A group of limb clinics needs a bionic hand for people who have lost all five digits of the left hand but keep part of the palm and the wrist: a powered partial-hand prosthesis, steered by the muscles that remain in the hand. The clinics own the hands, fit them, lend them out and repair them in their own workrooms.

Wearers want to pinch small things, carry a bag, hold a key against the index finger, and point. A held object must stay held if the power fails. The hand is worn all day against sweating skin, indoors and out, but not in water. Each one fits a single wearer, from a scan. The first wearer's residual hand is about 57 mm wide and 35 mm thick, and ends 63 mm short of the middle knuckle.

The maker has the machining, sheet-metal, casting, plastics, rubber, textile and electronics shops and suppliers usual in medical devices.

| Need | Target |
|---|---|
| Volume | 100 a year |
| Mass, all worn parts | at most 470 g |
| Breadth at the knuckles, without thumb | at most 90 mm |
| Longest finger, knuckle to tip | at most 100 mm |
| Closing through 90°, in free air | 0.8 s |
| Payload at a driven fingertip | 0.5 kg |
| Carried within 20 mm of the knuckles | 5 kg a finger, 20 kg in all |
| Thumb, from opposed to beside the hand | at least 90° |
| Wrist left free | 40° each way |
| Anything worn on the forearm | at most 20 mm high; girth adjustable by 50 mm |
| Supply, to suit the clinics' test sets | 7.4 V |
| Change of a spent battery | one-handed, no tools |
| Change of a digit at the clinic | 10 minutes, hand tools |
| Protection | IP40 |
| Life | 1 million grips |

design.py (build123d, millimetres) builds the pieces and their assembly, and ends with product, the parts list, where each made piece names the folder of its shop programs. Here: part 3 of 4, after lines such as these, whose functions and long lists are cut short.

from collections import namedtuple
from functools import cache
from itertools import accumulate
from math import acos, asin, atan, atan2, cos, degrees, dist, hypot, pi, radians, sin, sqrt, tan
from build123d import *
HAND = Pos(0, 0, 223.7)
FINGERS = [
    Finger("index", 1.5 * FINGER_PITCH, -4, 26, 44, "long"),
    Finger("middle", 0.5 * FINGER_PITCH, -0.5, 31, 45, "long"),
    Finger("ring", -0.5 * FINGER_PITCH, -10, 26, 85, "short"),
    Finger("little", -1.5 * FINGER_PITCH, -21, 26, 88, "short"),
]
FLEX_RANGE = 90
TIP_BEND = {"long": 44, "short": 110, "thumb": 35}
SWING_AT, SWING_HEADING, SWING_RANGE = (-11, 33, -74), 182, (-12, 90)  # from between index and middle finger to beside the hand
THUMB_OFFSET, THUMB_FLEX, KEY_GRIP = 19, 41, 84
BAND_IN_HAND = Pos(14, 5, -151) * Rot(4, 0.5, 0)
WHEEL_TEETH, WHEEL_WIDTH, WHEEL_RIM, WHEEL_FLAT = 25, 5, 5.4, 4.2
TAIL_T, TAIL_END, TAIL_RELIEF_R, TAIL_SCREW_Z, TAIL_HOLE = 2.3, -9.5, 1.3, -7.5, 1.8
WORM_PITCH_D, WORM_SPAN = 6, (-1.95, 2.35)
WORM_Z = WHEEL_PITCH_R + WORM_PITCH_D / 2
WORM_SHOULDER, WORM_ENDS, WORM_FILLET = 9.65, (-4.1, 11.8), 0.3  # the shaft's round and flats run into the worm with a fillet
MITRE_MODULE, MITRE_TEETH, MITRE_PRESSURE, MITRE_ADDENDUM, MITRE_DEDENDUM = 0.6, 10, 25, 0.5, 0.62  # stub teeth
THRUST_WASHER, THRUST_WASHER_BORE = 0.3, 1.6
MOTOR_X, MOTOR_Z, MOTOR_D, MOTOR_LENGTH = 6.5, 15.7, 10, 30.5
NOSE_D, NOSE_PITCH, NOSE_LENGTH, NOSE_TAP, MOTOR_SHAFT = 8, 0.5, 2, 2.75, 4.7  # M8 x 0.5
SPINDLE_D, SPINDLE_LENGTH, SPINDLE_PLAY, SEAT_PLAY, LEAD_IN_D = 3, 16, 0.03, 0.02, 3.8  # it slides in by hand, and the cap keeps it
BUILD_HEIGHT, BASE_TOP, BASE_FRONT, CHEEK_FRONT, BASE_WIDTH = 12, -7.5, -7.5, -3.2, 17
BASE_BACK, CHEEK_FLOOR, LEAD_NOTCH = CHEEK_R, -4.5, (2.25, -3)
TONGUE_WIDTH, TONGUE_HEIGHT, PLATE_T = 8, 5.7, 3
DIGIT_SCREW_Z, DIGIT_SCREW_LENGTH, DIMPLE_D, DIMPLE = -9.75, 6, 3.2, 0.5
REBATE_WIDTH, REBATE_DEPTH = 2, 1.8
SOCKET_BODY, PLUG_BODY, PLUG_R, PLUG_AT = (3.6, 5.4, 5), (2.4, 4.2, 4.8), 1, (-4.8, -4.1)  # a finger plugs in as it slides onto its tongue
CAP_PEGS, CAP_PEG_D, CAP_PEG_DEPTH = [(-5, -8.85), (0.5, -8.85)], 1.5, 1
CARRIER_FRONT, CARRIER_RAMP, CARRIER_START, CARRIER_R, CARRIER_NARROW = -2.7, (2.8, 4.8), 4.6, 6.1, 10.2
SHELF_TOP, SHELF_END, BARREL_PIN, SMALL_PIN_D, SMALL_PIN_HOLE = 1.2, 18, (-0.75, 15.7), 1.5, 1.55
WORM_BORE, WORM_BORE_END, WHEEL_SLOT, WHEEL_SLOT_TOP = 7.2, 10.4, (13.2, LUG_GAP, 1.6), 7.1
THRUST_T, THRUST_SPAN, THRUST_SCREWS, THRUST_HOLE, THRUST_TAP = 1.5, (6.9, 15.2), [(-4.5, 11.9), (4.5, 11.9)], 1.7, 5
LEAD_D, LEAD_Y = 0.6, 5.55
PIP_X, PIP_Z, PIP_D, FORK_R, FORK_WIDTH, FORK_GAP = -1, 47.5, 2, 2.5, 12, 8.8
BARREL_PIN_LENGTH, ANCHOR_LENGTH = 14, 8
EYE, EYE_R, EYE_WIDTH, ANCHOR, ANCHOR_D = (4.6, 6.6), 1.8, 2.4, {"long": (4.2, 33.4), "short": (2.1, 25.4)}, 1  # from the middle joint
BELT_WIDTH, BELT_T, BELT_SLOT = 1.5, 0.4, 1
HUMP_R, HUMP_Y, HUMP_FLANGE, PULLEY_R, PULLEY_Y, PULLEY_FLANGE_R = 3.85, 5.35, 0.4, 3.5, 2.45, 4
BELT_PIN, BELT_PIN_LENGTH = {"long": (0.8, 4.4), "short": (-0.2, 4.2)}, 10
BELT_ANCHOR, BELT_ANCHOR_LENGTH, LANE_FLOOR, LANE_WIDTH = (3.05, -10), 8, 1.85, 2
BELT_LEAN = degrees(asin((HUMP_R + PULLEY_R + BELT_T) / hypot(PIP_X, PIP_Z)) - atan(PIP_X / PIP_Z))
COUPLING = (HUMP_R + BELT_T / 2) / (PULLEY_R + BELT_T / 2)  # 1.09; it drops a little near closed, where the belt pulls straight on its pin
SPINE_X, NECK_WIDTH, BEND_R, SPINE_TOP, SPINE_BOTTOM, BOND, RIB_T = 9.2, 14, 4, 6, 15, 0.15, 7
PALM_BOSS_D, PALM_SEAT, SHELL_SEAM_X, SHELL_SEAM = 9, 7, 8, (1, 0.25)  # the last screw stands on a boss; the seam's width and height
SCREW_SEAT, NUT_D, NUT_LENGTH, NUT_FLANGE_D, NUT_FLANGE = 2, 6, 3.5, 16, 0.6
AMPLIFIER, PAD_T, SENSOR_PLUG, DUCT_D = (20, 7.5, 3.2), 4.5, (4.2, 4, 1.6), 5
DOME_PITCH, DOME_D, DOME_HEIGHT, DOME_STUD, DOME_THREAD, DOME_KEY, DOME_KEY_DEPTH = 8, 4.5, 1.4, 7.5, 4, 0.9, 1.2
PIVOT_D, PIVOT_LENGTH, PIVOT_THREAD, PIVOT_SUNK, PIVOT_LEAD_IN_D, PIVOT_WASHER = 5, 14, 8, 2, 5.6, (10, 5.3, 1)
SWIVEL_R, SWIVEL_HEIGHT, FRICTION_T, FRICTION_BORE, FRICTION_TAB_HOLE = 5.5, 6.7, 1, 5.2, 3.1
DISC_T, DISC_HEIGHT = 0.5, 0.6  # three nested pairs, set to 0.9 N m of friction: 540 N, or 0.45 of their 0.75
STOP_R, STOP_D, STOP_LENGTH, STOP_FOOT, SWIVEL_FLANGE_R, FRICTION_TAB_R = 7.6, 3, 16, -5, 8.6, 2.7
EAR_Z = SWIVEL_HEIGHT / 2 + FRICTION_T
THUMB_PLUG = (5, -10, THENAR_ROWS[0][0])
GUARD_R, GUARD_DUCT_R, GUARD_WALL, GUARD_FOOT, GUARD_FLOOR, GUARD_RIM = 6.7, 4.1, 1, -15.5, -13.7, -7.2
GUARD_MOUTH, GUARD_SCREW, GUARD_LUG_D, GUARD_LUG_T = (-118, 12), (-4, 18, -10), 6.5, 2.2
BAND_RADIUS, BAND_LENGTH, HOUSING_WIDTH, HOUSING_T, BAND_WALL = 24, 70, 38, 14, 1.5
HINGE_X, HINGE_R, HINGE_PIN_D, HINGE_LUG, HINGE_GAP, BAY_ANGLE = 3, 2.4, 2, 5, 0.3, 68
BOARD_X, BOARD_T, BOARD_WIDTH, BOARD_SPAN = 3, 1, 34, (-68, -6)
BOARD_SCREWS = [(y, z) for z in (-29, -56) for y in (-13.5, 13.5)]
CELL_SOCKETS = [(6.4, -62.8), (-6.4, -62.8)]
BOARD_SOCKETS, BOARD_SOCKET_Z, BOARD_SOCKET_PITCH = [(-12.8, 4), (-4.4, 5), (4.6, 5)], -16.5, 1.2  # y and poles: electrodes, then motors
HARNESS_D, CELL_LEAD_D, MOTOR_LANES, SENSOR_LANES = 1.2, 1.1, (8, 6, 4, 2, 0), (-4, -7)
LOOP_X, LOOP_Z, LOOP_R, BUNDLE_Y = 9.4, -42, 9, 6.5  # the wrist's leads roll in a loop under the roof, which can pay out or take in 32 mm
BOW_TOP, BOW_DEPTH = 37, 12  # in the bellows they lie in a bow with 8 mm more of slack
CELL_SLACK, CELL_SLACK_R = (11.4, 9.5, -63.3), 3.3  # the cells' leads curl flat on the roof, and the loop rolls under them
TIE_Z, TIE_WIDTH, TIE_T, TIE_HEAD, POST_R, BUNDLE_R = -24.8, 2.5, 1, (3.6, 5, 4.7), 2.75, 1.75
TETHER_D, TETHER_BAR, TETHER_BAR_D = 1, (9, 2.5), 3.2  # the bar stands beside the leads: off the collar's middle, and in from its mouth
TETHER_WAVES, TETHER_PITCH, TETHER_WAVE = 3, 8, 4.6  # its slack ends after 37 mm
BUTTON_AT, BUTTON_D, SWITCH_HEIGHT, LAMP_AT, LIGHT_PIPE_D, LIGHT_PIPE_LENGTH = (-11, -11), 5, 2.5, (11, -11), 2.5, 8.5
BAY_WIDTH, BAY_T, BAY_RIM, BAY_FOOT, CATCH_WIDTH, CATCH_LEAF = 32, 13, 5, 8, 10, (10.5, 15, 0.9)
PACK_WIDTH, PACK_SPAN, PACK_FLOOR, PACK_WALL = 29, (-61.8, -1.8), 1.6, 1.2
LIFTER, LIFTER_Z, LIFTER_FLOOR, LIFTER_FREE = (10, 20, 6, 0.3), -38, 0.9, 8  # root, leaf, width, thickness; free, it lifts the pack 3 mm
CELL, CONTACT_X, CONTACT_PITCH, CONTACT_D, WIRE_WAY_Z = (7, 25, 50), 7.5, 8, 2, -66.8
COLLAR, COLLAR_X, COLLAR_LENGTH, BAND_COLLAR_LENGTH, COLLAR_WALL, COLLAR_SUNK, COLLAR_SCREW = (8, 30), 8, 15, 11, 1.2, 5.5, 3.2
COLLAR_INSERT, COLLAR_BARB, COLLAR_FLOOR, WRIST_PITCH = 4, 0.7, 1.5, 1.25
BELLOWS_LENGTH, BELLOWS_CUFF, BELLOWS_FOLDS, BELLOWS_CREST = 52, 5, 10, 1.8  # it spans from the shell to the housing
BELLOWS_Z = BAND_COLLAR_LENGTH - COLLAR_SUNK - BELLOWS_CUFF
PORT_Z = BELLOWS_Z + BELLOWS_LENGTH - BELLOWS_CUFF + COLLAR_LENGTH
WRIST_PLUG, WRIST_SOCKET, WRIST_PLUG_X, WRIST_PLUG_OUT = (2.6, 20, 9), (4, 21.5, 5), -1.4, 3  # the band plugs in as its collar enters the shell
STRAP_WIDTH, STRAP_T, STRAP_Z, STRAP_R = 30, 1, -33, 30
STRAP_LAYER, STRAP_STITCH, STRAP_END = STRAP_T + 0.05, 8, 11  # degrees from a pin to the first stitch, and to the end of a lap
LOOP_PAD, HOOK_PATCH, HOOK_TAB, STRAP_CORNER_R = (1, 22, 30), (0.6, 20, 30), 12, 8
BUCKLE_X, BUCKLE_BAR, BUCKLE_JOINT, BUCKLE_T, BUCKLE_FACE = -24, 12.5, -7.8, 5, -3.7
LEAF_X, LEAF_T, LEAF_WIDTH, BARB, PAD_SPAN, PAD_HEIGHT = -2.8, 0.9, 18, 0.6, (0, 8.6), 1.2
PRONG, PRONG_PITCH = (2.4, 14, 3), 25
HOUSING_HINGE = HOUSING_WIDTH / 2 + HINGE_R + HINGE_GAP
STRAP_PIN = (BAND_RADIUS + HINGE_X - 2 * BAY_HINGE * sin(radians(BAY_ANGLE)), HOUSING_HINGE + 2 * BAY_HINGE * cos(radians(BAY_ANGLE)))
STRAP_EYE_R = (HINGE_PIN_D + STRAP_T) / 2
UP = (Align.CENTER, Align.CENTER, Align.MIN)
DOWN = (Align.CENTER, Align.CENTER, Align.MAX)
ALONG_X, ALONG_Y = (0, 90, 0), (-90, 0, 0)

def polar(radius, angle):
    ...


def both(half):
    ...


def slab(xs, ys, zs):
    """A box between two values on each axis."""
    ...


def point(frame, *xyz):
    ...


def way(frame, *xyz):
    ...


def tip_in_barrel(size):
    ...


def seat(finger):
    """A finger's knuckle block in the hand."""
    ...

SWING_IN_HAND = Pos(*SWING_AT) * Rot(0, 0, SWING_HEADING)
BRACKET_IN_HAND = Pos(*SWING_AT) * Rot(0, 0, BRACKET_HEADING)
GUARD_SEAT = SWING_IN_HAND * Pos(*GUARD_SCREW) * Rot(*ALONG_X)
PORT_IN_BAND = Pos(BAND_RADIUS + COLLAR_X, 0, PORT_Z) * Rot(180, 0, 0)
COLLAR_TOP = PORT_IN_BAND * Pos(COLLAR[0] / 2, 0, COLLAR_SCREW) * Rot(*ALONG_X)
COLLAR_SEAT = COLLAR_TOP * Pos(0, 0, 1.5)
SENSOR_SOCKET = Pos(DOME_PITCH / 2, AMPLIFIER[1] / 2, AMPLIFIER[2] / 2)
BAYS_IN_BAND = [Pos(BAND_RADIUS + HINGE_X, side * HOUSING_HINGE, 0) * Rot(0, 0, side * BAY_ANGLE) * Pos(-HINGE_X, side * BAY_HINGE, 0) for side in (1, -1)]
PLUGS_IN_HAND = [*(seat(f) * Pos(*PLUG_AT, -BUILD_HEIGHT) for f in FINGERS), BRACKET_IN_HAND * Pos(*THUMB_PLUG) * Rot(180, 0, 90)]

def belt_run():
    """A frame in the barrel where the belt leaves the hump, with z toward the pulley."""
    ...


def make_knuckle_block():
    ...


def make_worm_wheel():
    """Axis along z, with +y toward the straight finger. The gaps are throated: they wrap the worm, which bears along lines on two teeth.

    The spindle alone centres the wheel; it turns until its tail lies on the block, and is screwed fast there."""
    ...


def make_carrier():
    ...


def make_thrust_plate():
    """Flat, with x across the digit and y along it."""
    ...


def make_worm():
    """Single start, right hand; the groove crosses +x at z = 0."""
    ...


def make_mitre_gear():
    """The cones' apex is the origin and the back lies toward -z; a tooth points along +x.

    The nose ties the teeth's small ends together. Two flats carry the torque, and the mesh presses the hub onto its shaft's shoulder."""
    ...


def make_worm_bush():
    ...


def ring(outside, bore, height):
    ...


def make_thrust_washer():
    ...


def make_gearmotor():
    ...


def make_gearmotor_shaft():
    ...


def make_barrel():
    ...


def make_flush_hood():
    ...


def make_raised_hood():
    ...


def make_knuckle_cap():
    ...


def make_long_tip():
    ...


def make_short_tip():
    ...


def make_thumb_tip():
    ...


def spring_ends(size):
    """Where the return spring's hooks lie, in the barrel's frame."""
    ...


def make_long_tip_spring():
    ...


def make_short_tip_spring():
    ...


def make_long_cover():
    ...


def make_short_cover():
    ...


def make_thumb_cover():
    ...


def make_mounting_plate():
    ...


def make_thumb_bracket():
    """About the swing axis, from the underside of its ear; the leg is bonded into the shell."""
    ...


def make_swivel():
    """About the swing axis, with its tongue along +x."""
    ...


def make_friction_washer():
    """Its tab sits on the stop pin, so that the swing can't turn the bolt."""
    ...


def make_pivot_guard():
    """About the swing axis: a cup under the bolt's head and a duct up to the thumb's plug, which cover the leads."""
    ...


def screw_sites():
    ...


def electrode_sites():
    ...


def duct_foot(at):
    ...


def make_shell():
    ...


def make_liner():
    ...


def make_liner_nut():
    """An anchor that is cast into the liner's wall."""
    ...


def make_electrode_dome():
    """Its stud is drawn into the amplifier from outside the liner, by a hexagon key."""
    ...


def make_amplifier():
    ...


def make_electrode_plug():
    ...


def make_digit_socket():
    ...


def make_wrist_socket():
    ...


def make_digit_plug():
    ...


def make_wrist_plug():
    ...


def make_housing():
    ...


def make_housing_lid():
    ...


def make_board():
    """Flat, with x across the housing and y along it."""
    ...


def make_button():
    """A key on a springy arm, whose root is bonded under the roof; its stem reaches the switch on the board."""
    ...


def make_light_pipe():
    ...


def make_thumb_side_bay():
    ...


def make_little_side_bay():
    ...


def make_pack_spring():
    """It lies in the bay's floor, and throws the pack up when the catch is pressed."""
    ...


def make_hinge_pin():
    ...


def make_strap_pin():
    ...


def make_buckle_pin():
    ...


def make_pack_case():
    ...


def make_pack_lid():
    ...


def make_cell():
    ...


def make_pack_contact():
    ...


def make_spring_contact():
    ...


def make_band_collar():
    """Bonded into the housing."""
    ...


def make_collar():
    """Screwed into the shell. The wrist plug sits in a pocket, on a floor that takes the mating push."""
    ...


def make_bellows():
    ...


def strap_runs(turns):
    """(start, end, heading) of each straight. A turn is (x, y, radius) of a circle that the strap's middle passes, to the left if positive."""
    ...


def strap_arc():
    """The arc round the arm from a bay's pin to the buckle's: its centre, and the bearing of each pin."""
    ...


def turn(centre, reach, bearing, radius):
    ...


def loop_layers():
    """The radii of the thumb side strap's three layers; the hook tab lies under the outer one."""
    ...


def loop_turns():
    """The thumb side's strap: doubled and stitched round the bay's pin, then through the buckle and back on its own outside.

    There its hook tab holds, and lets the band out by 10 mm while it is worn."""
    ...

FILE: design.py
def adjusting_turns():
    """The strap that sizes the band at fitting: a stitched eye on the buckle's pin, then round the bay's pin and under the housings.

    The hooks on its tail face away from the arm, and hold on any of three soft loop pads; let out to the first, it widens the band by 65 mm."""
    centre, bay, buckle = strap_arc()
    outer = STRAP_R + STRAP_EYE_R - 0.05
    inner, under = outer - STRAP_LAYER, -LOOP_PAD[0] - HOOK_PATCH[0] - STRAP_T / 2
    corner_x = BAND_RADIUS - LOOP_PAD[0] - STRAP_LAYER / 2 - STRAP_CORNER_R
    x, y, _ = point(BAYS_IN_BAND[0], under - STRAP_CORNER_R, 0, 0)
    corner_y = y - (corner_x - x) / tan(radians(BAY_ANGLE))
    turns = [turn(centre, inner + 0.02, bay + STRAP_END, 0), turn(centre, 0, 0, inner),
             turn(centre, inner - STRAP_EYE_R + 0.02, buckle - STRAP_STITCH, STRAP_EYE_R), turn(centre, STRAP_R, buckle, -STRAP_EYE_R),
             turn(centre, 0, 0, -outer), turn(centre, STRAP_R, bay, -STRAP_EYE_R),
             (*point(BAYS_IN_BAND[0], under + STRAP_EYE_R, BAY_WIDTH / 2 - 0.9, 0)[:2], STRAP_EYE_R),
             (corner_x, corner_y, -STRAP_CORNER_R), (corner_x, -corner_y, -STRAP_CORNER_R),
             (*point(BAYS_IN_BAND[1], under, -HOOK_PATCH[1] / 2 - 2, 0)[:2], 0)]
    return [(x, -y, -radius) for x, y, radius in turns]


def webbing(turns):
    runs = strap_runs(turns)
    with BuildPart() as strap:
        with BuildSketch():
            with BuildLine():
                edges = [[(start + polar(side, heading + 90), end + polar(side, heading + 90)) for start, end, heading in runs] for side in both(STRAP_T / 2)]
                for edge in edges:
                    for start, end in edge:
                        Line(start, end)
                    for (start, end), (following, _) in zip(edge, edge[1:]):
                        TangentArc(end, following, tangent=end - start)
                Line(edges[0][0][0], edges[1][0][0])
                Line(edges[0][-1][1], edges[1][-1][1])
            make_face()
        extrude(amount=STRAP_WIDTH / 2, both=True)
    return strap.part


def make_strap():
    return webbing(loop_turns())


def make_adjusting_strap():
    return webbing(adjusting_turns())


def tape(size):
    with BuildPart() as patch:
        Box(*size, align=(Align.MAX, Align.CENTER, Align.CENTER))
    return patch.part


def make_loop_pad():
    return tape(LOOP_PAD)


def make_hook_patch():
    return tape(HOOK_PATCH)


def make_hook_tab():
    """About the centre of its strap's arc."""
    radius = loop_layers()[1] + STRAP_T / 2
    with BuildPart() as tab:
        with BuildSketch(Plane.XZ):
            with Locations((radius, 0)):
                Rectangle(HOOK_PATCH[0], STRAP_WIDTH, align=(Align.MIN, Align.CENTER))
        revolve(axis=Axis.Z, revolution_arc=degrees(HOOK_TAB / radius))
    return tab.part


def buckle_half(side):
    """Two cheeks for the pin in a strap's eye, and a body that reaches to the buckle's joint."""
    half, joint = STRAP_WIDTH / 2 + 0.5, BUCKLE_JOINT + side * 0.1
    with BuildPart() as part:
        with BuildSketch(Plane.XY.offset(half), Plane.XY.offset(-half - 2.5)):
            SlotCenterToCenter(2 * BUCKLE_BAR, BUCKLE_T + 0.5, rotation=90)
        extrude(amount=2.5)
        with Locations((0, side * BUCKLE_BAR)):
            Hole(HINGE_PIN_D / 2 + BOND)
        with BuildSketch():
            with Locations((BUCKLE_FACE + BUCKLE_T / 2, 0)):
                RectangleRounded(BUCKLE_T, 2 * (BUCKLE_BAR - HINGE_PIN_D / 2 - STRAP_T - HINGE_GAP), 1)
        extrude(amount=half, both=True)
        split(bisect_by=Plane((0, joint, 0), z_dir=(0, side, 0)))
    return part.part


def make_buckle():
    """The tongue's pad fills the window and stands a little proud of it, so that one fingertip frees it."""
    leaf = both(LEAF_WIDTH / 2 + 0.3)
    with BuildPart() as buckle:
        add(buckle_half(1))
        add(slab((LEAF_X, 0.2), (BUCKLE_JOINT, PAD_SPAN[1] + 0.3), leaf), mode=Mode.SUBTRACT)
        add(slab((BUCKLE_FACE, 0), (PAD_SPAN[0], PAD_SPAN[1] + 0.3), leaf), mode=Mode.SUBTRACT)
        with Locations(*[(BUCKLE_FACE + BUCKLE_T / 2, BUCKLE_JOINT - 1, z) for z in both(PRONG_PITCH / 2)]):
            Box(*(size + 0.3 for size in PRONG), align=(Align.CENTER, Align.MIN, Align.CENTER), mode=Mode.SUBTRACT)
    return buckle.part


def make_buckle_tongue():
    root, (catch, end) = BUCKLE_JOINT - 1, PAD_SPAN
    with BuildPart() as tongue:
        add(buckle_half(-1))
        with BuildSketch():
            Polygon((LEAF_X, root), (LEAF_X + LEAF_T, root), (LEAF_X + LEAF_T, end), (LEAF_X + 0.1, end), (LEAF_X - PAD_HEIGHT, end - 2.5),
                    (LEAF_X - PAD_HEIGHT, catch + 3.5), (LEAF_X - BARB, catch), (LEAF_X, catch), align=None)
        extrude(amount=LEAF_WIDTH / 2, both=True)
        with Locations(*[(BUCKLE_FACE + BUCKLE_T / 2, root, z) for z in both(PRONG_PITCH / 2)]):  # guide prongs
            Box(*PRONG, align=(Align.CENTER, Align.MIN, Align.CENTER))
        chamfer(tongue.edges(Select.LAST).group_by(Axis.Y)[-1], 0.5)
    return tongue.part


# ======== Standard parts

def make_pin(d, length):
    with BuildPart() as pin:
        Cylinder(d / 2, length, align=UP)
        chamfer(pin.edges().filter_by(GeomType.CIRCLE), d / 10)
    return pin.part


def make_screw(d, length, head, key):
    """head: (radius, z) corners from the shank to the top; key: the hexagon socket across flats."""
    top = head[-1][1]
    with BuildPart() as screw:
        with BuildSketch(Plane.XZ):
            Polygon((0, -length), (0.38 * d, -length), (d / 2, 0.12 * d - length), *head, (0, top), align=None)
        revolve(axis=Axis.Z)
        with BuildSketch(Plane.XY.offset(top)):
            RegularPolygon(key / 2, 6, major_radius=False)
        extrude(amount=-0.55 * key, mode=Mode.SUBTRACT)
    return screw.part


def make_insert(d, length):
    with BuildPart() as insert:
        Cylinder(d / 2 + 0.5, length, align=DOWN)
        Hole(d / 2)
    return insert.part


def make_pivot_bolt():
    """A shoulder screw: z = 0 is the end of its shoulder."""
    shoulder = [(2, -2), (1.5, -2), (1.5, 0), (PIVOT_D / 2, 0), (PIVOT_D / 2, PIVOT_LENGTH)]
    return make_screw(4, PIVOT_THREAD, [*shoulder, (4.5, PIVOT_LENGTH), (4.5, PIVOT_LENGTH + 3.6), (4.1, PIVOT_LENGTH + 4)], 2.5)


def make_lock_nut():
    with BuildPart() as nut:
        with BuildSketch():
            RegularPolygon(3.5, 6, major_radius=False)
        extrude(amount=3.2)
        Cylinder(3.3, 5, align=UP)
        Hole(2)
    return nut.part


def make_cable_tie():
    """Closed round the bundle of leads at the origin and the housing's bar beside it, toward -y."""
    with BuildPart() as tie:
        with BuildSketch():
            with Locations((0, -BUNDLE_R)):
                SlotCenterToCenter(2 * BUNDLE_R, 2 * (BUNDLE_R + TIE_T), rotation=90)
                SlotCenterToCenter(2 * BUNDLE_R, 2 * BUNDLE_R, rotation=90, mode=Mode.SUBTRACT)
        extrude(amount=TIE_WIDTH / 2, both=True)
        with Locations((0, BUNDLE_R + (TIE_HEAD[0] + TIE_T) / 2)):
            Box(*TIE_HEAD, rotation=(0, 0, 90))
    return tie.part


def make_disc_spring():
    with BuildPart() as disc:
        with BuildSketch(Plane.XZ):
            Polygon((5, 0), (5, DISC_T), (2.6, DISC_HEIGHT), (2.6, DISC_HEIGHT - DISC_T), align=None)  # 0.75 high when free
        revolve(axis=Axis.Z)
    return disc.part


# ======== Places

Digit = namedtuple("Digit", "n name size flex base block barrel tip plug")
SWING, BRACKET, BAND = HAND * SWING_IN_HAND, HAND * BRACKET_IN_HAND, HAND * BAND_IN_HAND
PORT, HOUSING = BAND * PORT_IN_BAND, BAND * Pos(BAND_RADIUS, 0, 0)
BAYS = [BAND * bay for bay in BAYS_IN_BAND]
BUTTON = HOUSING * Pos(HOUSING_T - BAND_WALL, *BUTTON_AT) * Rot(*ALONG_X) * Rot(0, 0, 90)
COLLARS = [PORT, HOUSING * Pos(COLLAR_X, 0, -COLLAR_SUNK) * Rot(0, 0, 180)]
WORM_AXIS = Pos(0, 0, WORM_Z) * Rot(*ALONG_X)


def digit(n, name, size, flex, base, block):
    barrel = block * Rot(0, -flex, 0)
    return Digit(n, name, size, flex, base, block, barrel, barrel * tip_in_barrel(size), HAND * PLUGS_IN_HAND[n - 1])


DIGITS = [digit(n, f.name, f.size, f.flex, "socket", HAND * seat(f)) for n, f in enumerate(FINGERS, 1)]
DIGITS.append(digit(5, "thumb", "thumb", THUMB_FLEX, "swivel", SWING * Pos(THUMB_OFFSET, 0, 0) * Rot(*ALONG_X)))
LONG, SHORT, FOUR, THUMB = DIGITS[:2], DIGITS[2:4], DIGITS[:4], DIGITS[4]


def worm_place(d):
    return d.barrel * WORM_AXIS * Rot(0, 0, -WHEEL_TEETH * d.flex)


def shaft_place(d):
    return d.barrel * Pos(MOTOR_X, 0, MOTOR_Z) * Rot(0, 0, 180 / MITRE_TEETH - WHEEL_TEETH * d.flex)


def across(frame, at, length):
    """A pin along y, centred on (x, z) of a frame."""
    return frame * Pos(at[0], -length / 2, at[1]) * Rot(*ALONG_Y)


def spring_place(d):
    eye, anchor = spring_ends(d.size)
    line = (anchor - eye).normalized()
    return d.barrel * Location(Plane(eye + line * EYE_R, z_dir=line))


def disc_places():
    """Nested pairs, turn about, from the pivot bolt's head up."""
    foot, pair_height = EAR_Z + PIVOT_SUNK - PIVOT_LENGTH, DISC_HEIGHT + DISC_T
    return [SWING * Pos(0, 0, foot + k * pair_height + z) * (Location() if k % 2 else Pos(0, 0, DISC_HEIGHT) * Rot(180, 0, 0))
            for k in range(3) for z in (0, DISC_T)]


def contact_places(z):
    return [bay * Pos(CONTACT_X, y, z) for bay in BAYS for y in both(CONTACT_PITCH / 2)]


# ======== What the digits share in the product's description

def one(d, piece):
    return f"{piece}-{d.n}"


def pair(d, piece):
    return [f"{piece}-{2 * d.n - 1}", f"{piece}-{2 * d.n}"]


def sized(d, piece):
    return f"{d.size.capitalize()} {piece}-{(d.n - 1) % 2 + 1}"


def hood_of(d):
    return f"Raised hood-{d.n - 2}" if d.size == "short" else f"Flush hood-{min(d.n, 3)}"


def digit_bodies(d):
    phalanx = [one(d, p) for p in ("Carrier", "Thrust plate", "Gearmotor", "Barrel", "Barrel pin", "Middle pin")]
    phalanx += [*pair(d, "Worm bush"), *pair(d, "Thrust screw"), hood_of(d), sized(d, "cover")]
    tip = [sized(d, "tip"), one(d, "Anchor pin")]
    if d is THUMB:
        bodies = {f"{d.name} phalanx": phalanx + tip}
    else:
        bodies = {f"{d.name} phalanx": phalanx, f"{d.name} tip": [*tip, sized(d, "tip spring"), one(d, "Belt pin")]}
    bodies[f"{d.name} worm"] = [one(d, "Worm"), pair(d, "Mitre gear")[0], *pair(d, "Thrust washer")]
    bodies[f"{d.name} motor shaft"] = [one(d, "Gearmotor shaft"), pair(d, "Mitre gear")[1]]
    return bodies


def digit_joins(d):
    bushes, gears = pair(d, "Worm bush"), pair(d, "Mitre gear")
    joins = [[bushes[0], one(d, "Carrier"), "press"], [bushes[1], one(d, "Thrust plate"), "press"],
             [gears[0], one(d, "Worm"), "glue"], [gears[1], one(d, "Gearmotor shaft"), "glue"],
             [one(d, "Barrel pin"), one(d, "Barrel"), "press"], [one(d, "Middle pin"), one(d, "Barrel"), "press"],
             [one(d, "Anchor pin"), sized(d, "tip"), "press"],
             [sized(d, "cover"), one(d, "Barrel"), "press"],  # the cover is stretched over barrel and tip
             [one(d, "Knuckle cap"), one(d, "Knuckle block"), "snap"],
             [one(d, "Digit socket"), "Shell-1", "snap"], [one(d, "Digit plug"), one(d, "Digit socket"), "press"]]
    if d is THUMB:
        return [*joins, [one(d, "Middle pin"), sized(d, "tip"), "press"]]
    return [*joins, [one(d, "Belt pin"), sized(d, "tip"), "press"], [sized(d, "cover"), sized(d, "tip"), "press"],
            [one(d, "Belt anchor"), one(d, "Knuckle block"), "press"], [one(d, "Digit plug"), one(d, "Knuckle block"), "glue"]]


def digit_joints(d):
    closing, travel, phalanx = way(d.block, 0, -1, 0), [-d.flex, FLEX_RANGE - d.flex], f"{d.name} phalanx"
    joints = [{"name": d.name, "type": "hinge", "on": d.base, "moves": phalanx, "at": point(d.block), "axis": closing, "range": travel}]
    if d.name in ("index", "thumb"):  # opposed, they stall on each other; both close fully with the thumb swung aside
        joints[0]["after"] = {"thumb swing": SWING_RANGE[1]}
    for name, place in ((f"{d.name} worm", worm_place(d)), (f"{d.name} motor shaft", shaft_place(d))):
        joints.append({"name": name, "type": "hinge", "on": phalanx, "moves": name, "at": point(place), "axis": way(place, 0, 0, 1)})
    if d is not THUMB:
        joints.append({"name": f"{d.name} tip", "type": "hinge", "on": phalanx, "moves": f"{d.name} tip", "at": point(d.tip), "axis": closing,
                       "range": [COUPLING * end for end in travel], "flexes": sized(d, "cover")})
    return joints


def digit_couples(d):
    couples = [{"follows": f"{d.name} worm", "drive": d.name, "ratio": -WHEEL_TEETH, "between": [one(d, "Worm"), one(d, "Worm wheel")]},
               {"follows": f"{d.name} motor shaft", "drive": f"{d.name} worm", "ratio": 1, "between": pair(d, "Mitre gear")[::-1]}]
    if d is not THUMB:
        couples.append({"follows": f"{d.name} tip", "drive": d.name, "ratio": COUPLING, "cable": True})
    return couples


def cable(diameter, finish, stations):
    """stations: (body, frame, x, y, z); at each the cable heads from the one before to the one after."""
    points = [Vector(*point(*station[1:])) for station in stations]
    headings = [(points[min(k + 1, len(points) - 1)] - points[max(k - 1, 0)]).normalized() for k in range(len(points))]
    return {"d": diameter, "finish": finish, "through": [[s[0], list(p), list(h)] for s, p, h in zip(stations, points, headings)]}


def belt(d):
    """From its eye in the block over the hump, straight along the barrel, round the tip's pulley and to its other eye."""
    block, barrel, tip = (d.base, d.block), (f"{d.name} phalanx", d.barrel), (f"{d.name} tip", d.tip)

    def wrap(on, centre, y, radius, *angles):
        return [(*on, centre[0] + x, y, centre[1] + z) for x, z in (polar(radius + BELT_T / 2, a) for a in angles)]

    return cable(BELT_T, "black polyurethane", [
        *wrap(block, BELT_ANCHOR, HUMP_Y, SMALL_PIN_D / 2, 100, 165, 230, 295, 360),
        *wrap(block, (0, 0), HUMP_Y, HUMP_R, 0, d.flex / 4),
        *wrap(barrel, (0, 0), HUMP_Y, HUMP_R, BELT_LEAN - d.flex / 2), *((barrel[0], d.barrel * belt_run(), 0, 0, z) for z in (0, 3, 22, 43)),
        *wrap(tip, (0, 0), PULLEY_Y, PULLEY_R, *range(185 - TIP_BEND[d.size], 120, -30)), *wrap(tip, BELT_PIN[d.size], PULLEY_Y, PIP_D / 2, 110, 40, -30, -100, -150)])


def motor_lead(d, side):
    """From the motor's terminal along the barrel's groove, in a loop behind the wheel, and down the block's back to the plug."""
    block, barrel, plug, end = (d.base, d.block), (f"{d.name} phalanx", d.barrel), ("socket", d.plug), MOTOR_Z + MOTOR_LENGTH
    (loop_x, loop_z), apart, notch = polar(7.8, d.flex / 2 - 15), side * 0.35, LEAD_NOTCH[0] + LEAD_D
    stations = [(*barrel, MOTOR_X, side * 3.3, end + 1.1), (*barrel, MOTOR_X, side * 4.9, end + 0.6), (*barrel, MOTOR_X, side * LEAD_Y, end - 1.2),
                (*barrel, MOTOR_X, side * LEAD_Y, end - 4), (*barrel, MOTOR_X, side * LEAD_Y, CARRIER_START), (*barrel, MOTOR_X + 0.5, side * 5.3, 1),
                (*block, loop_x, side * 4.4, loop_z), (*block, 7.7, side * 2.4 - 1.9, -3), (*block, 7.3, apart - 3.7, -4 - apart),
                (*block, 5.6, apart - 4.2, -4.6 - apart), (*block, notch + 0.3, apart - 4.2, -7.5)]
    if d is THUMB:  # in the guard the pair crosses the swing axis under the bolt's head, so that the swing changes no length
        swivel, bracket, level = ("swivel", SWING), ("socket", BRACKET), GUARD_FLOOR + 1
        heading = degrees(atan2(THUMB_PLUG[1], THUMB_PLUG[0]))
        stations += [(*swivel, 8, apart - 4.2, -3.2), (*swivel, 6.3, apart - 4, -5.3), (*swivel, 7, apart - 3, -9), (*swivel, 6.4, apart - 1.5, level + 0.9),
                     (*swivel, 4, apart - 0.5, level), (*swivel, 0, 0, level + apart),
                     *((*bracket, *polar(r, heading + 2 * side), z) for r, z in ((7.5, level + apart), (11, -9))),
                     (*plug, 0, side, REBATE_DEPTH + 4), (*plug, 0, side, REBATE_DEPTH)]
    else:
        y, z = 0.5 - BASE_WIDTH / 2, REBATE_DEPTH / 2 - BUILD_HEIGHT - apart
        stations += [(*block, notch + 0.1, -6.3, z + 0.5), (*block, 0.8, y, z), (*block, -2.9, y, z),
                     (*block, PLUG_AT[0], PLUG_AT[1] - PLUG_BODY[1] / 2, z)]
    return cable(LEAD_D, "red silicone" if side > 0 and d is not THUMB else "black silicone", stations)


def through_duct(lane, layer=0.0):
    """The stations of a cable from the room under the knuckles to the wrist socket."""
    band, socket_x = ("socket", BAND * Pos(layer, 0, 0)), BAND_RADIUS + COLLAR_X + WRIST_PLUG_X
    return [(*band, x, lane, z) for x, z in ((7, 98), (12.8, 94.5), (15.2, 88), (23.5, 76.3), (socket_x - 1, 70), (socket_x, PORT_Z + WRIST_SOCKET[2]))]


def bow(phase, lane):
    """(y, z) of a lead in the slack bow, which runs through 360 degrees of phase down to the housing."""
    span, (along, aside) = BOW_TOP + COLLAR_SUNK, polar(BOW_DEPTH / 2, phase)
    y, z = polar(lane, degrees(atan(2 * pi * aside / span)))
    return BUNDLE_Y - BOW_DEPTH / 2 + along + y, BOW_TOP - span * phase / 360 - z


def wrist_lead(n):
    """From the wrist plug in a bow through the bellows, round the rolling loop, through the cable tie and to its pole on the board."""
    housing, poles = ("socket", HOUSING), [y + BOARD_SOCKET_PITCH * (k - (count - 1) / 2) for y, count in BOARD_SOCKETS for k in range(count)]
    layer, lane = (n % 3 - 1) * LEAD_D, (2 - n // 3) * LEAD_D
    pole, start, post_z = WRIST_PITCH * ((len(poles) - 1) / 2 - n), PORT_Z + WRIST_PLUG_OUT - WRIST_PLUG[2], BOARD_SCREWS[0][1]
    x, radius, low = LOOP_X + layer, LOOP_R + lane, BOARD_X + BOARD_T + 1.1
    way_in = [*((COLLAR_X + WRIST_PLUG_X, pole, start - out) for out in (0, COLLAR_FLOOR, COLLAR_FLOOR + 1)),
              *((COLLAR_X + layer, *bow(phase, lane)) for phase in range(-60, 361, 30)),
              (x, BUNDLE_Y + lane, -15), (x, radius, post_z), (x, radius, LOOP_Z + 5)]
    loop = [(x, u, LOOP_Z - v) for u, v in (polar(radius, angle) for angle in range(0, 181, 30))]
    way_out = [(x, -radius, LOOP_Z + 5), *((x, -radius, TIE_Z + z) for z in (-2, 1.5, 3)), (low + 1, -radius, TIE_Z + 4),
               *((low, poles[n], BOARD_SOCKET_Z - out) for out in (3.5, 1))]
    return cable(LEAD_D, "white fep", [(*housing, *at) for at in way_in + loop + way_out])


def tether():
    """Aramid cord, tied round the bar of each collar; its slack lies in waves beside the leads."""
    eye_r = (TETHER_BAR_D + TETHER_D) / 2
    eye = [polar(eye_r, angle) for angle in range(100, 400, 40)]
    upper, lower = ([("socket", at, 0, TETHER_BAR[0] + u, length - TETHER_BAR[1] + v) for u, v in eye]
                    for at, length in zip(COLLARS, (COLLAR_LENGTH, BAND_COLLAR_LENGTH)))
    waves = [("socket", HOUSING, COLLAR_X, TETHER_WAVE * (1 - cos(radians(angle))) - TETHER_BAR[0] - eye_r,
              PORT_Z - COLLAR_LENGTH - TETHER_PITCH * angle / 360) for angle in range(45, 360 * TETHER_WAVES + 1, 45)]
    *side, end = waves[-1]
    straight = [(*side, z) for z in (end - 2, BELLOWS_Z + BELLOWS_CUFF)]
    return cable(TETHER_D, "yellow aramid cord", upper + waves + straight + lower[::-1])


def motor_harness(d):
    lane, hand, plug = MOTOR_LANES[d.n % len(DIGITS)], ("socket", HAND), ("socket", d.plug)
    if d is THUMB:
        stations = [(*plug, 0, -2.5, -8.5), (*plug, 0, -8, -10), (*plug, 0, -14, -10.5)]
    else:
        f = FINGERS[d.n - 1]
        stations = [(*plug, -1.3, 0, -SOCKET_BODY[2] - 2), (*hand, 3.6, f.y * 0.85 - 3, f.z - 25), (*hand, 3.6, f.y * 0.4 + 2, -51)]
    return cable(HARNESS_D, "grey pvc", [(*plug, 0, 0, -SOCKET_BODY[2]), *stations, (*hand, SPINE_X, lane + 1, -53.5), *through_duct(lane)])


def electrode_lead(k, core):
    """Its loop lets the liner come out of the shell, far enough to be unplugged."""
    at, (beside, layer) = electrode_sites()[k], polar(0.36, 120 * core)
    plug, duct, hand = ("socket", HAND * at * SENSOR_SOCKET), ("socket", HAND * duct_foot(at)), ("socket", HAND * Pos(layer, beside, beside))
    y, lane = duct_foot(at).position.Y, SENSOR_LANES[k]
    stations = [(*plug, core, SENSOR_PLUG[1] / 2, 0), (*duct, layer, beside, 3), (*duct, layer, beside, 9), (*hand, 0, y, -46),
                (*hand, 0, y + 9, -33), (*hand, 0, lane + 4, -32), (*hand, 1, lane, -49), (*hand, SPINE_X, lane, -55.5)]
    return cable(LEAD_D, ("white pvc", "red pvc", "black pvc")[core], stations + through_duct(lane + beside, layer))


def cell_leads(k, pole):
    """From the cell to its contact in the pack, and from the spring contact in the bay, with slack for plugging, to the board."""
    side, bay, housing = (1, -1)[k], ("socket", BAYS[k]), ("socket", HOUSING)
    finish, y, x = "red pvc" if pole > 0 else "black pvc", pole * CONTACT_PITCH / 2, CONTACT_X + 0.2 + pole * 0.6
    mouth_z = CELL_SOCKETS[k][1] + side * pole
    curl = [polar(CELL_SLACK_R if pole > 0 else CELL_SLACK_R + CELL_LEAD_D, angle) for angle in (-90, 0, 90)]
    return [cable(CELL_LEAD_D, finish, [(*bay, CONTACT_X, y, PACK_SPAN[1] - 3 - CELL[2]), (*bay, CONTACT_X, y, PACK_SPAN[0] + PACK_WALL + 0.5)]),
            cable(CELL_LEAD_D, finish, [(*bay, x, y, WIRE_WAY_Z + 0.3), *((*bay, x, -side * (BAY_WIDTH / 2 + out), WIRE_WAY_Z) for out in (-3, 1)),
                                        *((*housing, x, side * (HOUSING_WIDTH / 2 + out), WIRE_WAY_Z) for out in (1.5, -2)),
                                        *((*housing, CELL_SLACK[0], side * (CELL_SLACK[1] - u), CELL_SLACK[2] + v) for u, v in curl),
                                        (*housing, x + 2, side * 15.2, -61), (*housing, BOARD_X + BOARD_T + 2, side * 15, mouth_z),
                                        *((*housing, BOARD_X + BOARD_T + 1.1, CELL_SOCKETS[k][0] + side * out, mouth_z) for out in (5.5, 2))])]


def put(copies, frame, direction, travel):
    return {"put": [copies] if isinstance(copies, str) else copies, "from": way(frame, *direction), "travel": travel}


def group(name, first, *steps):
    return {"group": name, "steps": [{"put": [first] if isinstance(first, str) else first}, *steps]}


BACK, PALM, SIDE, ABOVE, BELOW = (1, 0, 0), (-1, 0, 0), (0, 1, 0), (0, 0, 1), (0, 0, -1)


def digit_order(d):
    bushes, gears, washers, at = pair(d, "Worm bush"), pair(d, "Mitre gear"), pair(d, "Thrust washer"), d.barrel
    tip_fittings, plug, anchor = [], [], []
    if d is not THUMB:
        tip_fittings = [put(one(d, "Belt pin"), at, SIDE, 16), put(sized(d, "tip spring"), d.tip, BACK, 15)]
        plug = [put(one(d, "Digit plug"), d.block, BELOW, 5)]
        anchor = [put(one(d, "Belt anchor"), d.block, SIDE, 12)]  # with the tip held bent, so that the belt is slack
    return [
        group(f"{d.name} worm set", one(d, "Worm"), put(gears[0], at, BACK, 12), put(washers[0], at, BACK, 5), put(washers[1], at, PALM, 5)),
        group(f"{d.name} thrust set", one(d, "Thrust plate"), put(bushes[1], at, BACK, 5)),
        group(f"{d.name} motor set", [one(d, "Gearmotor"), one(d, "Gearmotor shaft")], put(gears[1], at, BELOW, 5)),
        group(f"{d.name} drive", one(d, "Carrier"), put(bushes[0], at, PALM, 22), put(f"@{d.name} worm set", at, PALM, 22),
              put(f"@{d.name} thrust set", at, PALM, 8), put(pair(d, "Thrust screw"), at, PALM, 10),
              put(f"@{d.name} motor set", at, ABOVE, 10), put(one(d, "Barrel"), at, ABOVE, 50), put(one(d, "Barrel pin"), at, SIDE, 16),
              put(sized(d, "tip"), d.tip, ABOVE, 15), put(one(d, "Middle pin"), at, SIDE, 16), put(one(d, "Anchor pin"), at, SIDE, 16), *tip_fittings),
        # the wheel's screw is left loose until the spindle is in, and is tightened with the digit bent
        group(f"{d.name} digit", one(d, "Knuckle block"), *plug, put(one(d, "Worm wheel"), d.block, ABOVE, 12), put(one(d, "Wheel screw"), d.block, BACK, 12),
              put(f"@{d.name} drive", at, ABOVE, 15), put(hood_of(d), at, BACK, 20), put(one(d, "Spindle"), at, SIDE, 20),
              *anchor, put(one(d, "Knuckle cap"), d.block, BACK, 30),
              {"put": [sized(d, "cover")], "in_place": "threaded"})]  # rolled on like a finger cot


def pack_order(k):
    at = BAYS[k - 1]
    return group(f"pack {k}", f"Pack case-{k}", {"put": [f"Pack contact-{2 * k - 1}", f"Pack contact-{2 * k}"], "path": [way(at, 0, 0, 3), way(at, -15, 0, 0)]},
                 put(f"Cell-{k}", at, PALM, 15), put(f"Pack lid-{k}", at, PALM, 5))


def copies(piece, count):
    return [f"{piece}-{k}" for k in range(1, count + 1)]


if __name__ == "__main__":
    block, wheel, carrier, thrust_plate, worm = make_knuckle_block(), make_worm_wheel(), make_carrier(), make_thrust_plate(), make_worm()
    mitre, bush, washer, motor, shaft = make_mitre_gear(), make_worm_bush(), make_thrust_washer(), make_gearmotor(), make_gearmotor_shaft()
    barrel, flush_hood, raised_hood, cap = make_barrel(), make_flush_hood(), make_raised_hood(), make_knuckle_cap()
    long_tip, long_spring, long_cover = make_long_tip(), make_long_tip_spring(), make_long_cover()
    short_tip, short_spring, short_cover = make_short_tip(), make_short_tip_spring(), make_short_cover()
    socket, plug, liner_nut, amplifier, dome = make_digit_socket(), make_digit_plug(), make_liner_nut(), make_amplifier(), make_electrode_dome()
    friction_washer, disc_spring, loop_pad = make_friction_washer(), make_disc_spring(), make_loop_pad()
    pack_case, pack_lid, cell, pack_contact, spring_contact = make_pack_case(), make_pack_lid(), make_cell(), make_pack_contact(), make_spring_contact()
    hinge_pin, strap_pin, board_insert, pack_spring = make_hinge_pin(), make_strap_pin(), make_insert(2, 4), make_pack_spring()
    spindle, belt_pin, barrel_pin = make_pin(SPINDLE_D, SPINDLE_LENGTH), make_pin(PIP_D, BELT_PIN_LENGTH), make_pin(SMALL_PIN_D, BARREL_PIN_LENGTH)
    middle_pin, anchor_pin, electrode_plug = make_pin(PIP_D, FORK_WIDTH), make_pin(ANCHOR_D, ANCHOR_LENGTH), make_electrode_plug()
    button_head = [(1.5, 0), (2.85, 0), (2.85, 0.25), (2.6, 0.7), (2, 1.25), (1.2, 1.65)]

    shell_screw, belt_anchor, buckle_pin = make_screw(3, 5, button_head, 2), make_pin(SMALL_PIN_D, BELT_ANCHOR_LENGTH), make_buckle_pin()
    small_screw = make_screw(1.6, 5, [(0.8, 0), (1.5, 0), (1.5, 1.45), (1.4, 1.6)], 1.5)
    digit_screw = make_screw(3, DIGIT_SCREW_LENGTH, [(1.5, 0)], 1.5)
    guard_screw, lid_screw = (make_screw(2, length, [(1, -1.24), (2.24, 0)], 1.3) for length in (6, 8))
    arc_centre, arc_start, _ = strap_arc()

    assembly = Compound(children=[
        HAND * make_shell(),  # Shell-1
        HAND * make_liner(),  # Liner-1
        HAND * make_mounting_plate(),  # Mounting plate-1
        *[HAND * at * liner_nut for at in screw_sites()],  # Liner nut
        *[HAND * at * Pos(0, 0, SCREW_SEAT) * shell_screw for at in screw_sites()[:2]],  # Shell screw
        HAND * screw_sites()[2] * Pos(0, 0, PALM_SEAT) * make_screw(3, 10, button_head, 2),  # Palm screw-1
        *[HAND * at * amplifier for at in electrode_sites()],  # Electrode amplifier
        *[HAND * at * Pos(k * DOME_PITCH, 0, -PAD_T) * dome for at in electrode_sites() for k in (-1, 0, 1)],  # Electrode dome
        *[HAND * at * SENSOR_SOCKET * electrode_plug for at in electrode_sites()],  # Electrode plug
        *[d.plug * socket for d in DIGITS],  # Digit socket
        *[d.plug * plug for d in DIGITS],  # Digit plug
        PORT * Pos(WRIST_PLUG_X, 0, 0) * make_wrist_socket(),  # Wrist socket-1
        PORT * Pos(WRIST_PLUG_X, 0, 0) * make_wrist_plug(),  # Wrist plug-1
        BRACKET * Pos(0, 0, EAR_Z) * make_thumb_bracket(),  # Thumb bracket-1
        BRACKET * Pos(STOP_R, 0, STOP_FOOT) * make_pin(STOP_D, STOP_LENGTH),  # Stop pin-1
        SWING * make_swivel(),  # Swivel-1
        *[BRACKET * Pos(0, 0, z) * friction_washer for z in (SWIVEL_HEIGHT / 2, -EAR_Z)],  # Friction washer
        *[at * disc_spring for at in disc_places()],  # Disc spring
        SWING * Pos(0, 0, EAR_Z + PIVOT_SUNK) * Rot(180, 0, 0) * make_pivot_bolt(),  # Pivot bolt-1
        SWING * Pos(0, 0, EAR_Z + PLATE_T) * ring(*PIVOT_WASHER),  # Pivot washer-1
        SWING * Pos(0, 0, EAR_Z + PLATE_T + PIVOT_WASHER[2]) * make_lock_nut(),  # Lock nut-1
        SWING * make_pivot_guard(),  # Pivot guard-1
        HAND * GUARD_SEAT * board_insert,  # Guard insert-1
        HAND * GUARD_SEAT * Pos(0, 0, GUARD_LUG_T) * guard_screw,  # Guard screw-1
        *[d.block * block for d in DIGITS],  # Knuckle block
        *[d.block * Pos(DIMPLE - PLATE_T / 2 - DIGIT_SCREW_LENGTH, 0, DIGIT_SCREW_Z) * Rot(0, -90, 0) * digit_screw for d in DIGITS],  # Digit screw
        *[d.block * Rot(90, 0, 0) * wheel for d in DIGITS],  # Worm wheel
        *[d.block * Pos(BASE_BACK + TAIL_T, 0, TAIL_SCREW_Z) * Rot(*ALONG_X) * small_screw for d in DIGITS],  # Wheel screw
        *[across(d.block, (0, 0), SPINDLE_LENGTH) * spindle for d in DIGITS],  # Spindle
        *[d.block * cap for d in DIGITS],  # Knuckle cap
        *[d.barrel * carrier for d in DIGITS],  # Carrier
        *[d.barrel * Location(Plane.YZ.offset(CARRIER_FRONT - THRUST_T)) * thrust_plate for d in DIGITS],  # Thrust plate
        *[d.barrel * Pos(CARRIER_FRONT - THRUST_T, y, z) * Rot(0, -90, 0) * small_screw for d in DIGITS for y, z in THRUST_SCREWS],  # Thrust screw
        *[d.barrel * WORM_AXIS * at * bush for d in DIGITS for at in (Pos(0, 0, WORM_BORE_END), Pos(0, 0, CARRIER_FRONT) * Rot(180, 0, 0))],  # Worm bush
        *[worm_place(d) * worm for d in DIGITS],  # Worm
        *[worm_place(d) * Pos(0, 0, z) * washer for d in DIGITS for z in (WORM_SHOULDER, WORM_SPAN[0] - THRUST_WASHER)],  # Thrust washer
        *[at * mitre for d in DIGITS for at in (worm_place(d) * Pos(0, 0, MOTOR_X), shaft_place(d) * Pos(0, 0, WORM_Z - MOTOR_Z) * Rot(180, 0, 0))],  # Mitre gear
        *[d.barrel * Pos(MOTOR_X, 0, MOTOR_Z) * motor for d in DIGITS],  # Gearmotor
        *[shaft_place(d) * shaft for d in DIGITS],  # Gearmotor shaft
        *[d.barrel * barrel for d in DIGITS],  # Barrel
        *[across(d.barrel, BARREL_PIN, BARREL_PIN_LENGTH) * barrel_pin for d in DIGITS],  # Barrel pin
        *[d.barrel * flush_hood for d in (*LONG, THUMB)],  # Flush hood
        *[d.barrel * raised_hood for d in SHORT],  # Raised hood
        *[across(d.tip, (0, 0), FORK_WIDTH) * middle_pin for d in DIGITS],  # Middle pin
        *[d.tip * long_tip for d in LONG],  # Long tip
        *[d.tip * short_tip for d in SHORT],  # Short tip
        THUMB.tip * make_thumb_tip(),  # Thumb tip-1
        *[across(d.tip, ANCHOR[d.size], ANCHOR_LENGTH) * anchor_pin for d in FOUR],  # Anchor pin
        across(THUMB.barrel * Pos(PIP_X, 0, PIP_Z), EYE, ANCHOR_LENGTH) * anchor_pin,  # Anchor pin-5
        *[spring_place(d) * long_spring for d in LONG],  # Long tip spring
        *[spring_place(d) * short_spring for d in SHORT],  # Short tip spring
        *[across(d.tip, BELT_PIN[d.size], BELT_PIN_LENGTH) * belt_pin for d in FOUR],  # Belt pin
        *[d.block * Pos(BELT_ANCHOR[0], BASE_WIDTH / 2 - CAP_PEG_DEPTH, BELT_ANCHOR[1]) * Rot(90, 0, 0) * belt_anchor for d in FOUR],  # Belt anchor
        *[d.barrel * long_cover for d in LONG],  # Long cover
        *[d.barrel * short_cover for d in SHORT],  # Short cover
        THUMB.barrel * make_thumb_cover(),  # Thumb cover-1
        COLLARS[0] * make_collar(),  # Collar-1
        COLLARS[1] * make_band_collar(),  # Band collar-1
        BAND * COLLAR_TOP * make_insert(3, COLLAR_INSERT),  # Collar insert-1
        BAND * COLLAR_SEAT * shell_screw,  # Shell screw-3
        HOUSING * Pos(COLLAR_X, 0, BELLOWS_Z) * make_bellows(),  # Bellows-1
        HOUSING * make_housing(),  # Housing-1
        HOUSING * make_housing_lid(),  # Housing lid-1
        HOUSING * Location(Plane.YZ.offset(BOARD_X)) * make_board(),  # Board-1
        *[HOUSING * Pos(BOARD_X + BOARD_T, y, z) * Rot(0, -90, 0) * board_insert for y, z in BOARD_SCREWS],  # Board insert
        *[HOUSING * Pos(0, y, z) * Rot(0, -90, 0) * lid_screw for y, z in BOARD_SCREWS],  # Lid screw
        HOUSING * Pos(LOOP_X, -LOOP_R, TIE_Z) * make_cable_tie(),  # Cable tie-1
        BUTTON * make_button(),  # Button-1
        HOUSING * Pos(HOUSING_T, *LAMP_AT) * Rot(*ALONG_X) * make_light_pipe(),  # Light pipe-1
        BAYS[0] * make_thumb_side_bay(),  # Thumb side bay-1
        BAYS[1] * make_little_side_bay(),  # Little side bay-1
        *[HOUSING * Pos(HINGE_X, side * HOUSING_HINGE, -BAND_LENGTH / 2) * hinge_pin for side in (1, -1)],  # Hinge pin
        *[BAND * Pos(STRAP_PIN[0], side * STRAP_PIN[1], -BAND_LENGTH / 2) * strap_pin for side in (1, -1)],  # Strap pin
        *[at * spring_contact for at in contact_places(BAY_FOOT - BAND_LENGTH)],  # Spring contact
        *[at * Location(Plane((LIFTER_FLOOR, 0, LIFTER_Z), ABOVE, BACK)) * pack_spring for at in BAYS],  # Pack spring
        *[at * pack_case for at in BAYS],  # Pack case
        *[at * pack_lid for at in BAYS],  # Pack lid
        *[at * cell for at in BAYS],  # Cell
        *[at * Rot(180, 0, 0) * pack_contact for at in contact_places(PACK_SPAN[0])],  # Pack contact
        BAND * Pos(0, 0, STRAP_Z) * make_strap(),  # Strap-1
        BAND * Pos(0, 0, STRAP_Z) * make_adjusting_strap(),  # Adjusting strap-1
        *[at * Pos(0, 0, STRAP_Z) * loop_pad for at in (*BAYS, HOUSING)],  # Loop pad
        BAYS[0] * Pos(-LOOP_PAD[0], 0, STRAP_Z) * make_hook_patch(),  # Hook patch-1
        BAND * Pos(arc_centre.X, arc_centre.Y, STRAP_Z) * Rot(0, 0, arc_start + STRAP_END + 3) * make_hook_tab(),  # Hook tab-1
        BAND * Pos(BUCKLE_X, 0, STRAP_Z) * make_buckle(),  # Buckle-1
        BAND * Pos(BUCKLE_X, 0, STRAP_Z) * make_buckle_tongue(),  # Buckle tongue-1
        *[BAND * Pos(BUCKLE_X, side * BUCKLE_BAR, STRAP_Z) * buckle_pin for side in (1, -1)],  # Buckle pin
    ])

    MATT, SATIN, DARK_GREY, GREY = "#1f2021 rubber", "#1b1b1d plastic", "#3a3b39 plastic", "#7d7f82 plastic"
    MADE = {
        "Shell": ("PA12", "#0d0d0e gloss paint"), "Liner": ("silicone", "#242428 rubber"),
        "Mounting plate": ("aluminium 7075-T6", "anodised aluminium"), "Thumb bracket": ("stainless steel 430", "stainless steel"),
        "Liner nut": ("stainless steel 316", "stainless steel"), "Electrode dome": ("stainless steel 316", "gold"),
        "Swivel": ("aluminium 7075-T6", "black anodised aluminium"), "Friction washer": ("phosphor bronze", "bronze"),
        "Knuckle block": ("aluminium 7075-T6", "anodised aluminium"), "Worm wheel": ("bronze CuAl10Ni5Fe4", "bronze"),
        "Carrier": ("aluminium 7075-T6", "black anodised aluminium"), "Thrust plate": ("aluminium 7075-T6", "black anodised aluminium"),
        "Worm": ("alloy steel 42CrMo4", "steel"), "Mitre gear": ("sintered steel", "steel"),
        "Worm bush": ("phosphor bronze", "bronze"), "Thrust washer": ("stainless spring steel 301", "stainless steel"),
        "Barrel": ("PA12", SATIN), "Flush hood": ("PA12", SATIN), "Raised hood": ("PA12", SATIN), "Knuckle cap": ("PA12", SATIN),
        "Long tip": ("PA12", SATIN), "Short tip": ("PA12", SATIN), "Thumb tip": ("PA12", SATIN),
        "Long tip spring": ("spring steel", "steel"), "Short tip spring": ("spring steel", "steel"),
        "Long cover": ("silicone", MATT), "Short cover": ("silicone", MATT), "Thumb cover": ("silicone", MATT),
        "Pivot guard": ("PA12", SATIN), "Collar": ("PA12", SATIN), "Band collar": ("PA12", SATIN),
        "Bellows": ("silicone", MATT), "Housing": ("PA12", DARK_GREY), "Housing lid": ("PA12", DARK_GREY),
        "Board": ("FR4", "green"), "Button": ("PA12", "#2c2d2c plastic"), "Light pipe": ("acrylic", "clear"),
        "Thumb side bay": ("PA12", "#2c2d2c plastic"), "Little side bay": ("PA12", "#2c2d2c plastic"),
        "Hinge pin": ("stainless steel 304", "stainless steel"), "Strap pin": ("stainless steel 304", "stainless steel"),
        "Pack case": ("PA12", GREY), "Pack lid": ("PA12", GREY), "Pack contact": ("phosphor bronze", "gold"),
        "Buckle pin": ("stainless steel 304", "stainless steel"), "Pack spring": ("stainless spring steel 301", "stainless steel"),
        "Strap": ("fabric", "black fabric"), "Adjusting strap": ("fabric", "black fabric"), "Buckle": ("PA12", SATIN), "Buckle tongue": ("PA12", SATIN),
    }
    GEARMOTOR = "planetary gear motor 10 mm, 7.4 V, 64:1, 500 rpm, 0.098 N m at 1 A, hardened 2.5 mm shaft with two flats, 100 nF across its terminals"
    BAY_COPIES = ["Thumb side bay-1", "Little side bay-1"]

    def thread(male, d, pitch, start, end):
        return {"male": male, "d": d, "pitch": pitch, "from": start, "to": end}

    def dowel(d, length, grams):
        return {"bought": f"hardened dowel pin {d} m6 x {length}, steel, ISO 8734", "material": "hardened steel, 60 HRC", "finish": "ground steel", "grams": grams}

    def spring_pin(d, length, grams):
        return {"bought": f"coiled spring pin {d} x {length}, ISO 8750", "material": "spring steel", "finish": "blackened steel", "grams": grams}

    pieces = {name: {"folder": name.lower().replace(" ", "_"), "material": material, "finish": finish} for name, (material, finish) in MADE.items()}
    pieces["Electrode dome"]["threads"] = [thread(True, 2, 0.4, [0, 0, DOME_STUD], [0, 0, DOME_STUD - DOME_THREAD])]
    pieces["Pack spring"]["flexible"] = True
    pieces |= {
        "Gearmotor": {"bought": GEARMOTOR, "material": "steel", "finish": "steel", "grams": 15,
                      "threads": [thread(True, NOSE_D, NOSE_PITCH, [0, 0, 0], [0, 0, -NOSE_LENGTH])]},
        "Gearmotor shaft": {"bought": GEARMOTOR, "material": "steel", "finish": "steel", "grams": 0.3},
        "Spindle": dowel(SPINDLE_D, SPINDLE_LENGTH, 0.89), "Stop pin": dowel(STOP_D, STOP_LENGTH, 0.89),
        "Middle pin": dowel(PIP_D, FORK_WIDTH, 0.29), "Belt pin": dowel(PIP_D, BELT_PIN_LENGTH, 0.25),
        "Barrel pin": spring_pin(SMALL_PIN_D, BARREL_PIN_LENGTH, 0.13), "Anchor pin": spring_pin(ANCHOR_D, ANCHOR_LENGTH, 0.04),
        "Belt anchor": spring_pin(SMALL_PIN_D, BELT_ANCHOR_LENGTH, 0.08), "Wheel screw": {"bought": "ISO4762 M1.6x5", "finish": "blackened steel"},
        "Thrust screw": {"bought": "ISO4762 M1.6x5", "finish": "blackened steel"}, "Digit screw": {"bought": "ISO4026 M3x6", "finish": "blackened steel"},
        "Shell screw": {"bought": "ISO7380 M3x5", "finish": "stainless steel"}, "Palm screw": {"bought": "ISO7380 M3x10", "finish": "stainless steel"},
        "Lid screw": {"bought": "ISO10642 M2x8", "finish": "stainless steel"}, "Guard screw": {"bought": "ISO10642 M2x6", "finish": "blackened steel"},
        "Guard insert": {"bought": "INSERT M2x4"}, "Pivot washer": {"bought": "ISO7089 M5"},
        "Cable tie": {"bought": "cable tie 2.5 x 100, nylon, 80 N", "material": "PA66", "finish": "natural white nylon", "grams": 0.1, "flexible": True},
        "Collar insert": {"bought": "INSERT M3x4"}, "Board insert": {"bought": "INSERT M2x4"}, "Lock nut": {"bought": "ISO10511 M4"},
        "Pivot bolt": {"bought": "shoulder screw 5 x 14, M4, 12.9", "material": "alloy steel 12.9", "finish": "blackened steel", "grams": 4.6,
                       "threads": [thread(True, 4, 0.7, [0, 0, -2], [0, 0, -PIVOT_THREAD])]},
        "Disc spring": {"bought": "disc spring DIN 2093 A, 10 x 5.2 x 0.5, 325 N", "material": "spring steel 51CrV4", "finish": "phosphated, dark grey",
                        "grams": 0.22, "flexible": True},
        "Electrode amplifier": {"bought": "myoelectric sensor amplifier, potted, 3.3 V 1 mA", "material": "epoxy", "finish": "grey plastic", "grams": 1,
                                "threads": [thread(False, 2, 0.4, [k * DOME_PITCH, 0, 0], [k * DOME_PITCH, 0, AMPLIFIER[2]]) for k in (-1, 0, 1)]},
        "Electrode plug": {"bought": "crimp plug, keyed, 3 poles, 1.2 mm", "material": "PA66", "finish": "white plastic", "grams": 0.04},
        "Digit socket": {"bought": "floating snap-in blind-mate socket, 2 poles, 2 mm, 2 A", "material": "PA66", "finish": "black plastic", "grams": 0.1},
        "Digit plug": {"bought": "blind-mate plug, keyed, 2 poles, 2 mm, 2 A", "material": "PA66", "finish": "black plastic", "grams": 0.07},
        "Wrist socket": {"bought": "floating snap-in blind-mate socket, 14 poles, 1.25 mm, 1.5 A", "material": "PA66", "finish": "black plastic", "grams": 0.5},
        "Wrist plug": {"bought": "blind-mate crimp plug, keyed, 14 poles, 1.25 mm, 1.5 A", "material": "PA66", "finish": "black plastic", "grams": 0.8},
        "Cell": {"bought": "lithium polymer pouch cell 702550, 3.7 V, 800 mAh, 8 A, with protection board, thermistor and low-charge light",
                 "material": "foil pouch, lithium polymer", "finish": "silver foil", "grams": 18},
        "Loop pad": {"bought": "self-adhesive velour loop tape, 30 wide, cut 22 long", "material": "PA66", "finish": "black fabric", "grams": 0.3},
        "Hook patch": {"bought": "sew-on low hook tape, 30 wide, cut 20 long", "material": "fabric", "finish": "black fabric", "grams": 0.2},
        "Hook tab": {"bought": "sew-on low hook tape, 30 wide, cut 12 long", "material": "fabric", "finish": "black fabric", "grams": 0.1},
        "Spring contact": {"bought": "spring-loaded contact pin 2 x 4, gold plated, 5 A", "material": "brass", "finish": "gold", "grams": 0.1},
    }

    product = {
        "name": "Myoelectric partial-hand prosthesis, five digits, left",
        "yearly": 100,  # each is built to order on a socket for one wearer
        "pieces": pieces,
        "bodies": {
            "socket": ["Shell-1"],
            "swivel": ["Swivel-1", *(one(THUMB, p) for p in ("Knuckle block", "Digit screw", "Worm wheel", "Wheel screw", "Spindle", "Knuckle cap"))],
            **{name: members for d in DIGITS for name, members in digit_bodies(d).items()},
        },
        # The motors' noses and all screws in the digits and the shell go in with threadlocker.
        # A mitre gear is bonded dry with retaining compound, which fills the play at its flats; then the gearing is packed with water-resistant grease.
        "joins": [
            *(join for d in DIGITS for join in digit_joins(d)),
            ["Mounting plate-1", "Shell-1", "glue"], ["Thumb bracket-1", "Shell-1", "glue"], ["Stop pin-1", "Thumb bracket-1", "press"], ["Stop pin-1", "Shell-1", "glue"],
            ["Collar insert-1", "Collar-1", "press"], ["Band collar-1", "Housing-1", "glue"], ["Guard insert-1", "Shell-1", "press"],
            ["Bellows-1", "Collar-1", "snap"], ["Bellows-1", "Band collar-1", "snap"], ["Cable tie-1", "Housing-1", "tie"],
            ["Hook patch-1", "Adjusting strap-1", "sew"], ["Hook tab-1", "Strap-1", "sew"], ["Loop pad-3", "Housing lid-1", "glue"],
            ["Buckle pin-1", "Buckle-1", "glue"], ["Buckle pin-2", "Buckle tongue-1", "glue"], ["Buckle tongue-1", "Buckle-1", "snap"],
            ["Button-1", "Housing-1", "glue"], ["Light pipe-1", "Housing-1", "glue"],
            ["Wrist socket-1", "Shell-1", "snap"], ["Wrist plug-1", "Collar-1", "glue"], ["Wrist plug-1", "Wrist socket-1", "press"],
            *(["Liner-1", nut, "overmould"] for nut in copies("Liner nut", 3)),
            *([f"Electrode plug-{k}", f"Electrode amplifier-{k}", "press"] for k in (1, 2)),
            *([insert, "Housing-1", "press"] for insert in copies("Board insert", 4)),
            *(join for k, bay in enumerate(BAY_COPIES, 1) for join in (
                [f"Hinge pin-{k}", bay, "glue"], [f"Strap pin-{k}", bay, "glue"], [f"Pack case-{k}", bay, "snap"],
                [f"Pack lid-{k}", f"Pack case-{k}", "glue"], [f"Cell-{k}", f"Pack lid-{k}", "glue"],
                [f"Pack spring-{k}", bay, "glue"], [f"Loop pad-{k}", bay, "glue"],
                *([f"Spring contact-{n}", bay, "glue"] for n in (2 * k - 1, 2 * k)),
                *([f"Pack contact-{n}", f"Pack case-{k}", "glue"] for n in (2 * k - 1, 2 * k)))),
        ],
        "joints": [
            {"name": "thumb swing", "type": "hinge", "on": "socket", "moves": "swivel", "at": point(SWING), "axis": [0, 0, -1], "range": list(SWING_RANGE),
             "holds_by": ["Friction washer-2", "Swivel-1"]},
            *(joint for d in DIGITS for joint in digit_joints(d)),
        ],
        "stops": [{"joint": "thumb swing", "at": end, "between": ["Swivel-1", "Stop pin-1"]} for end in SWING_RANGE],
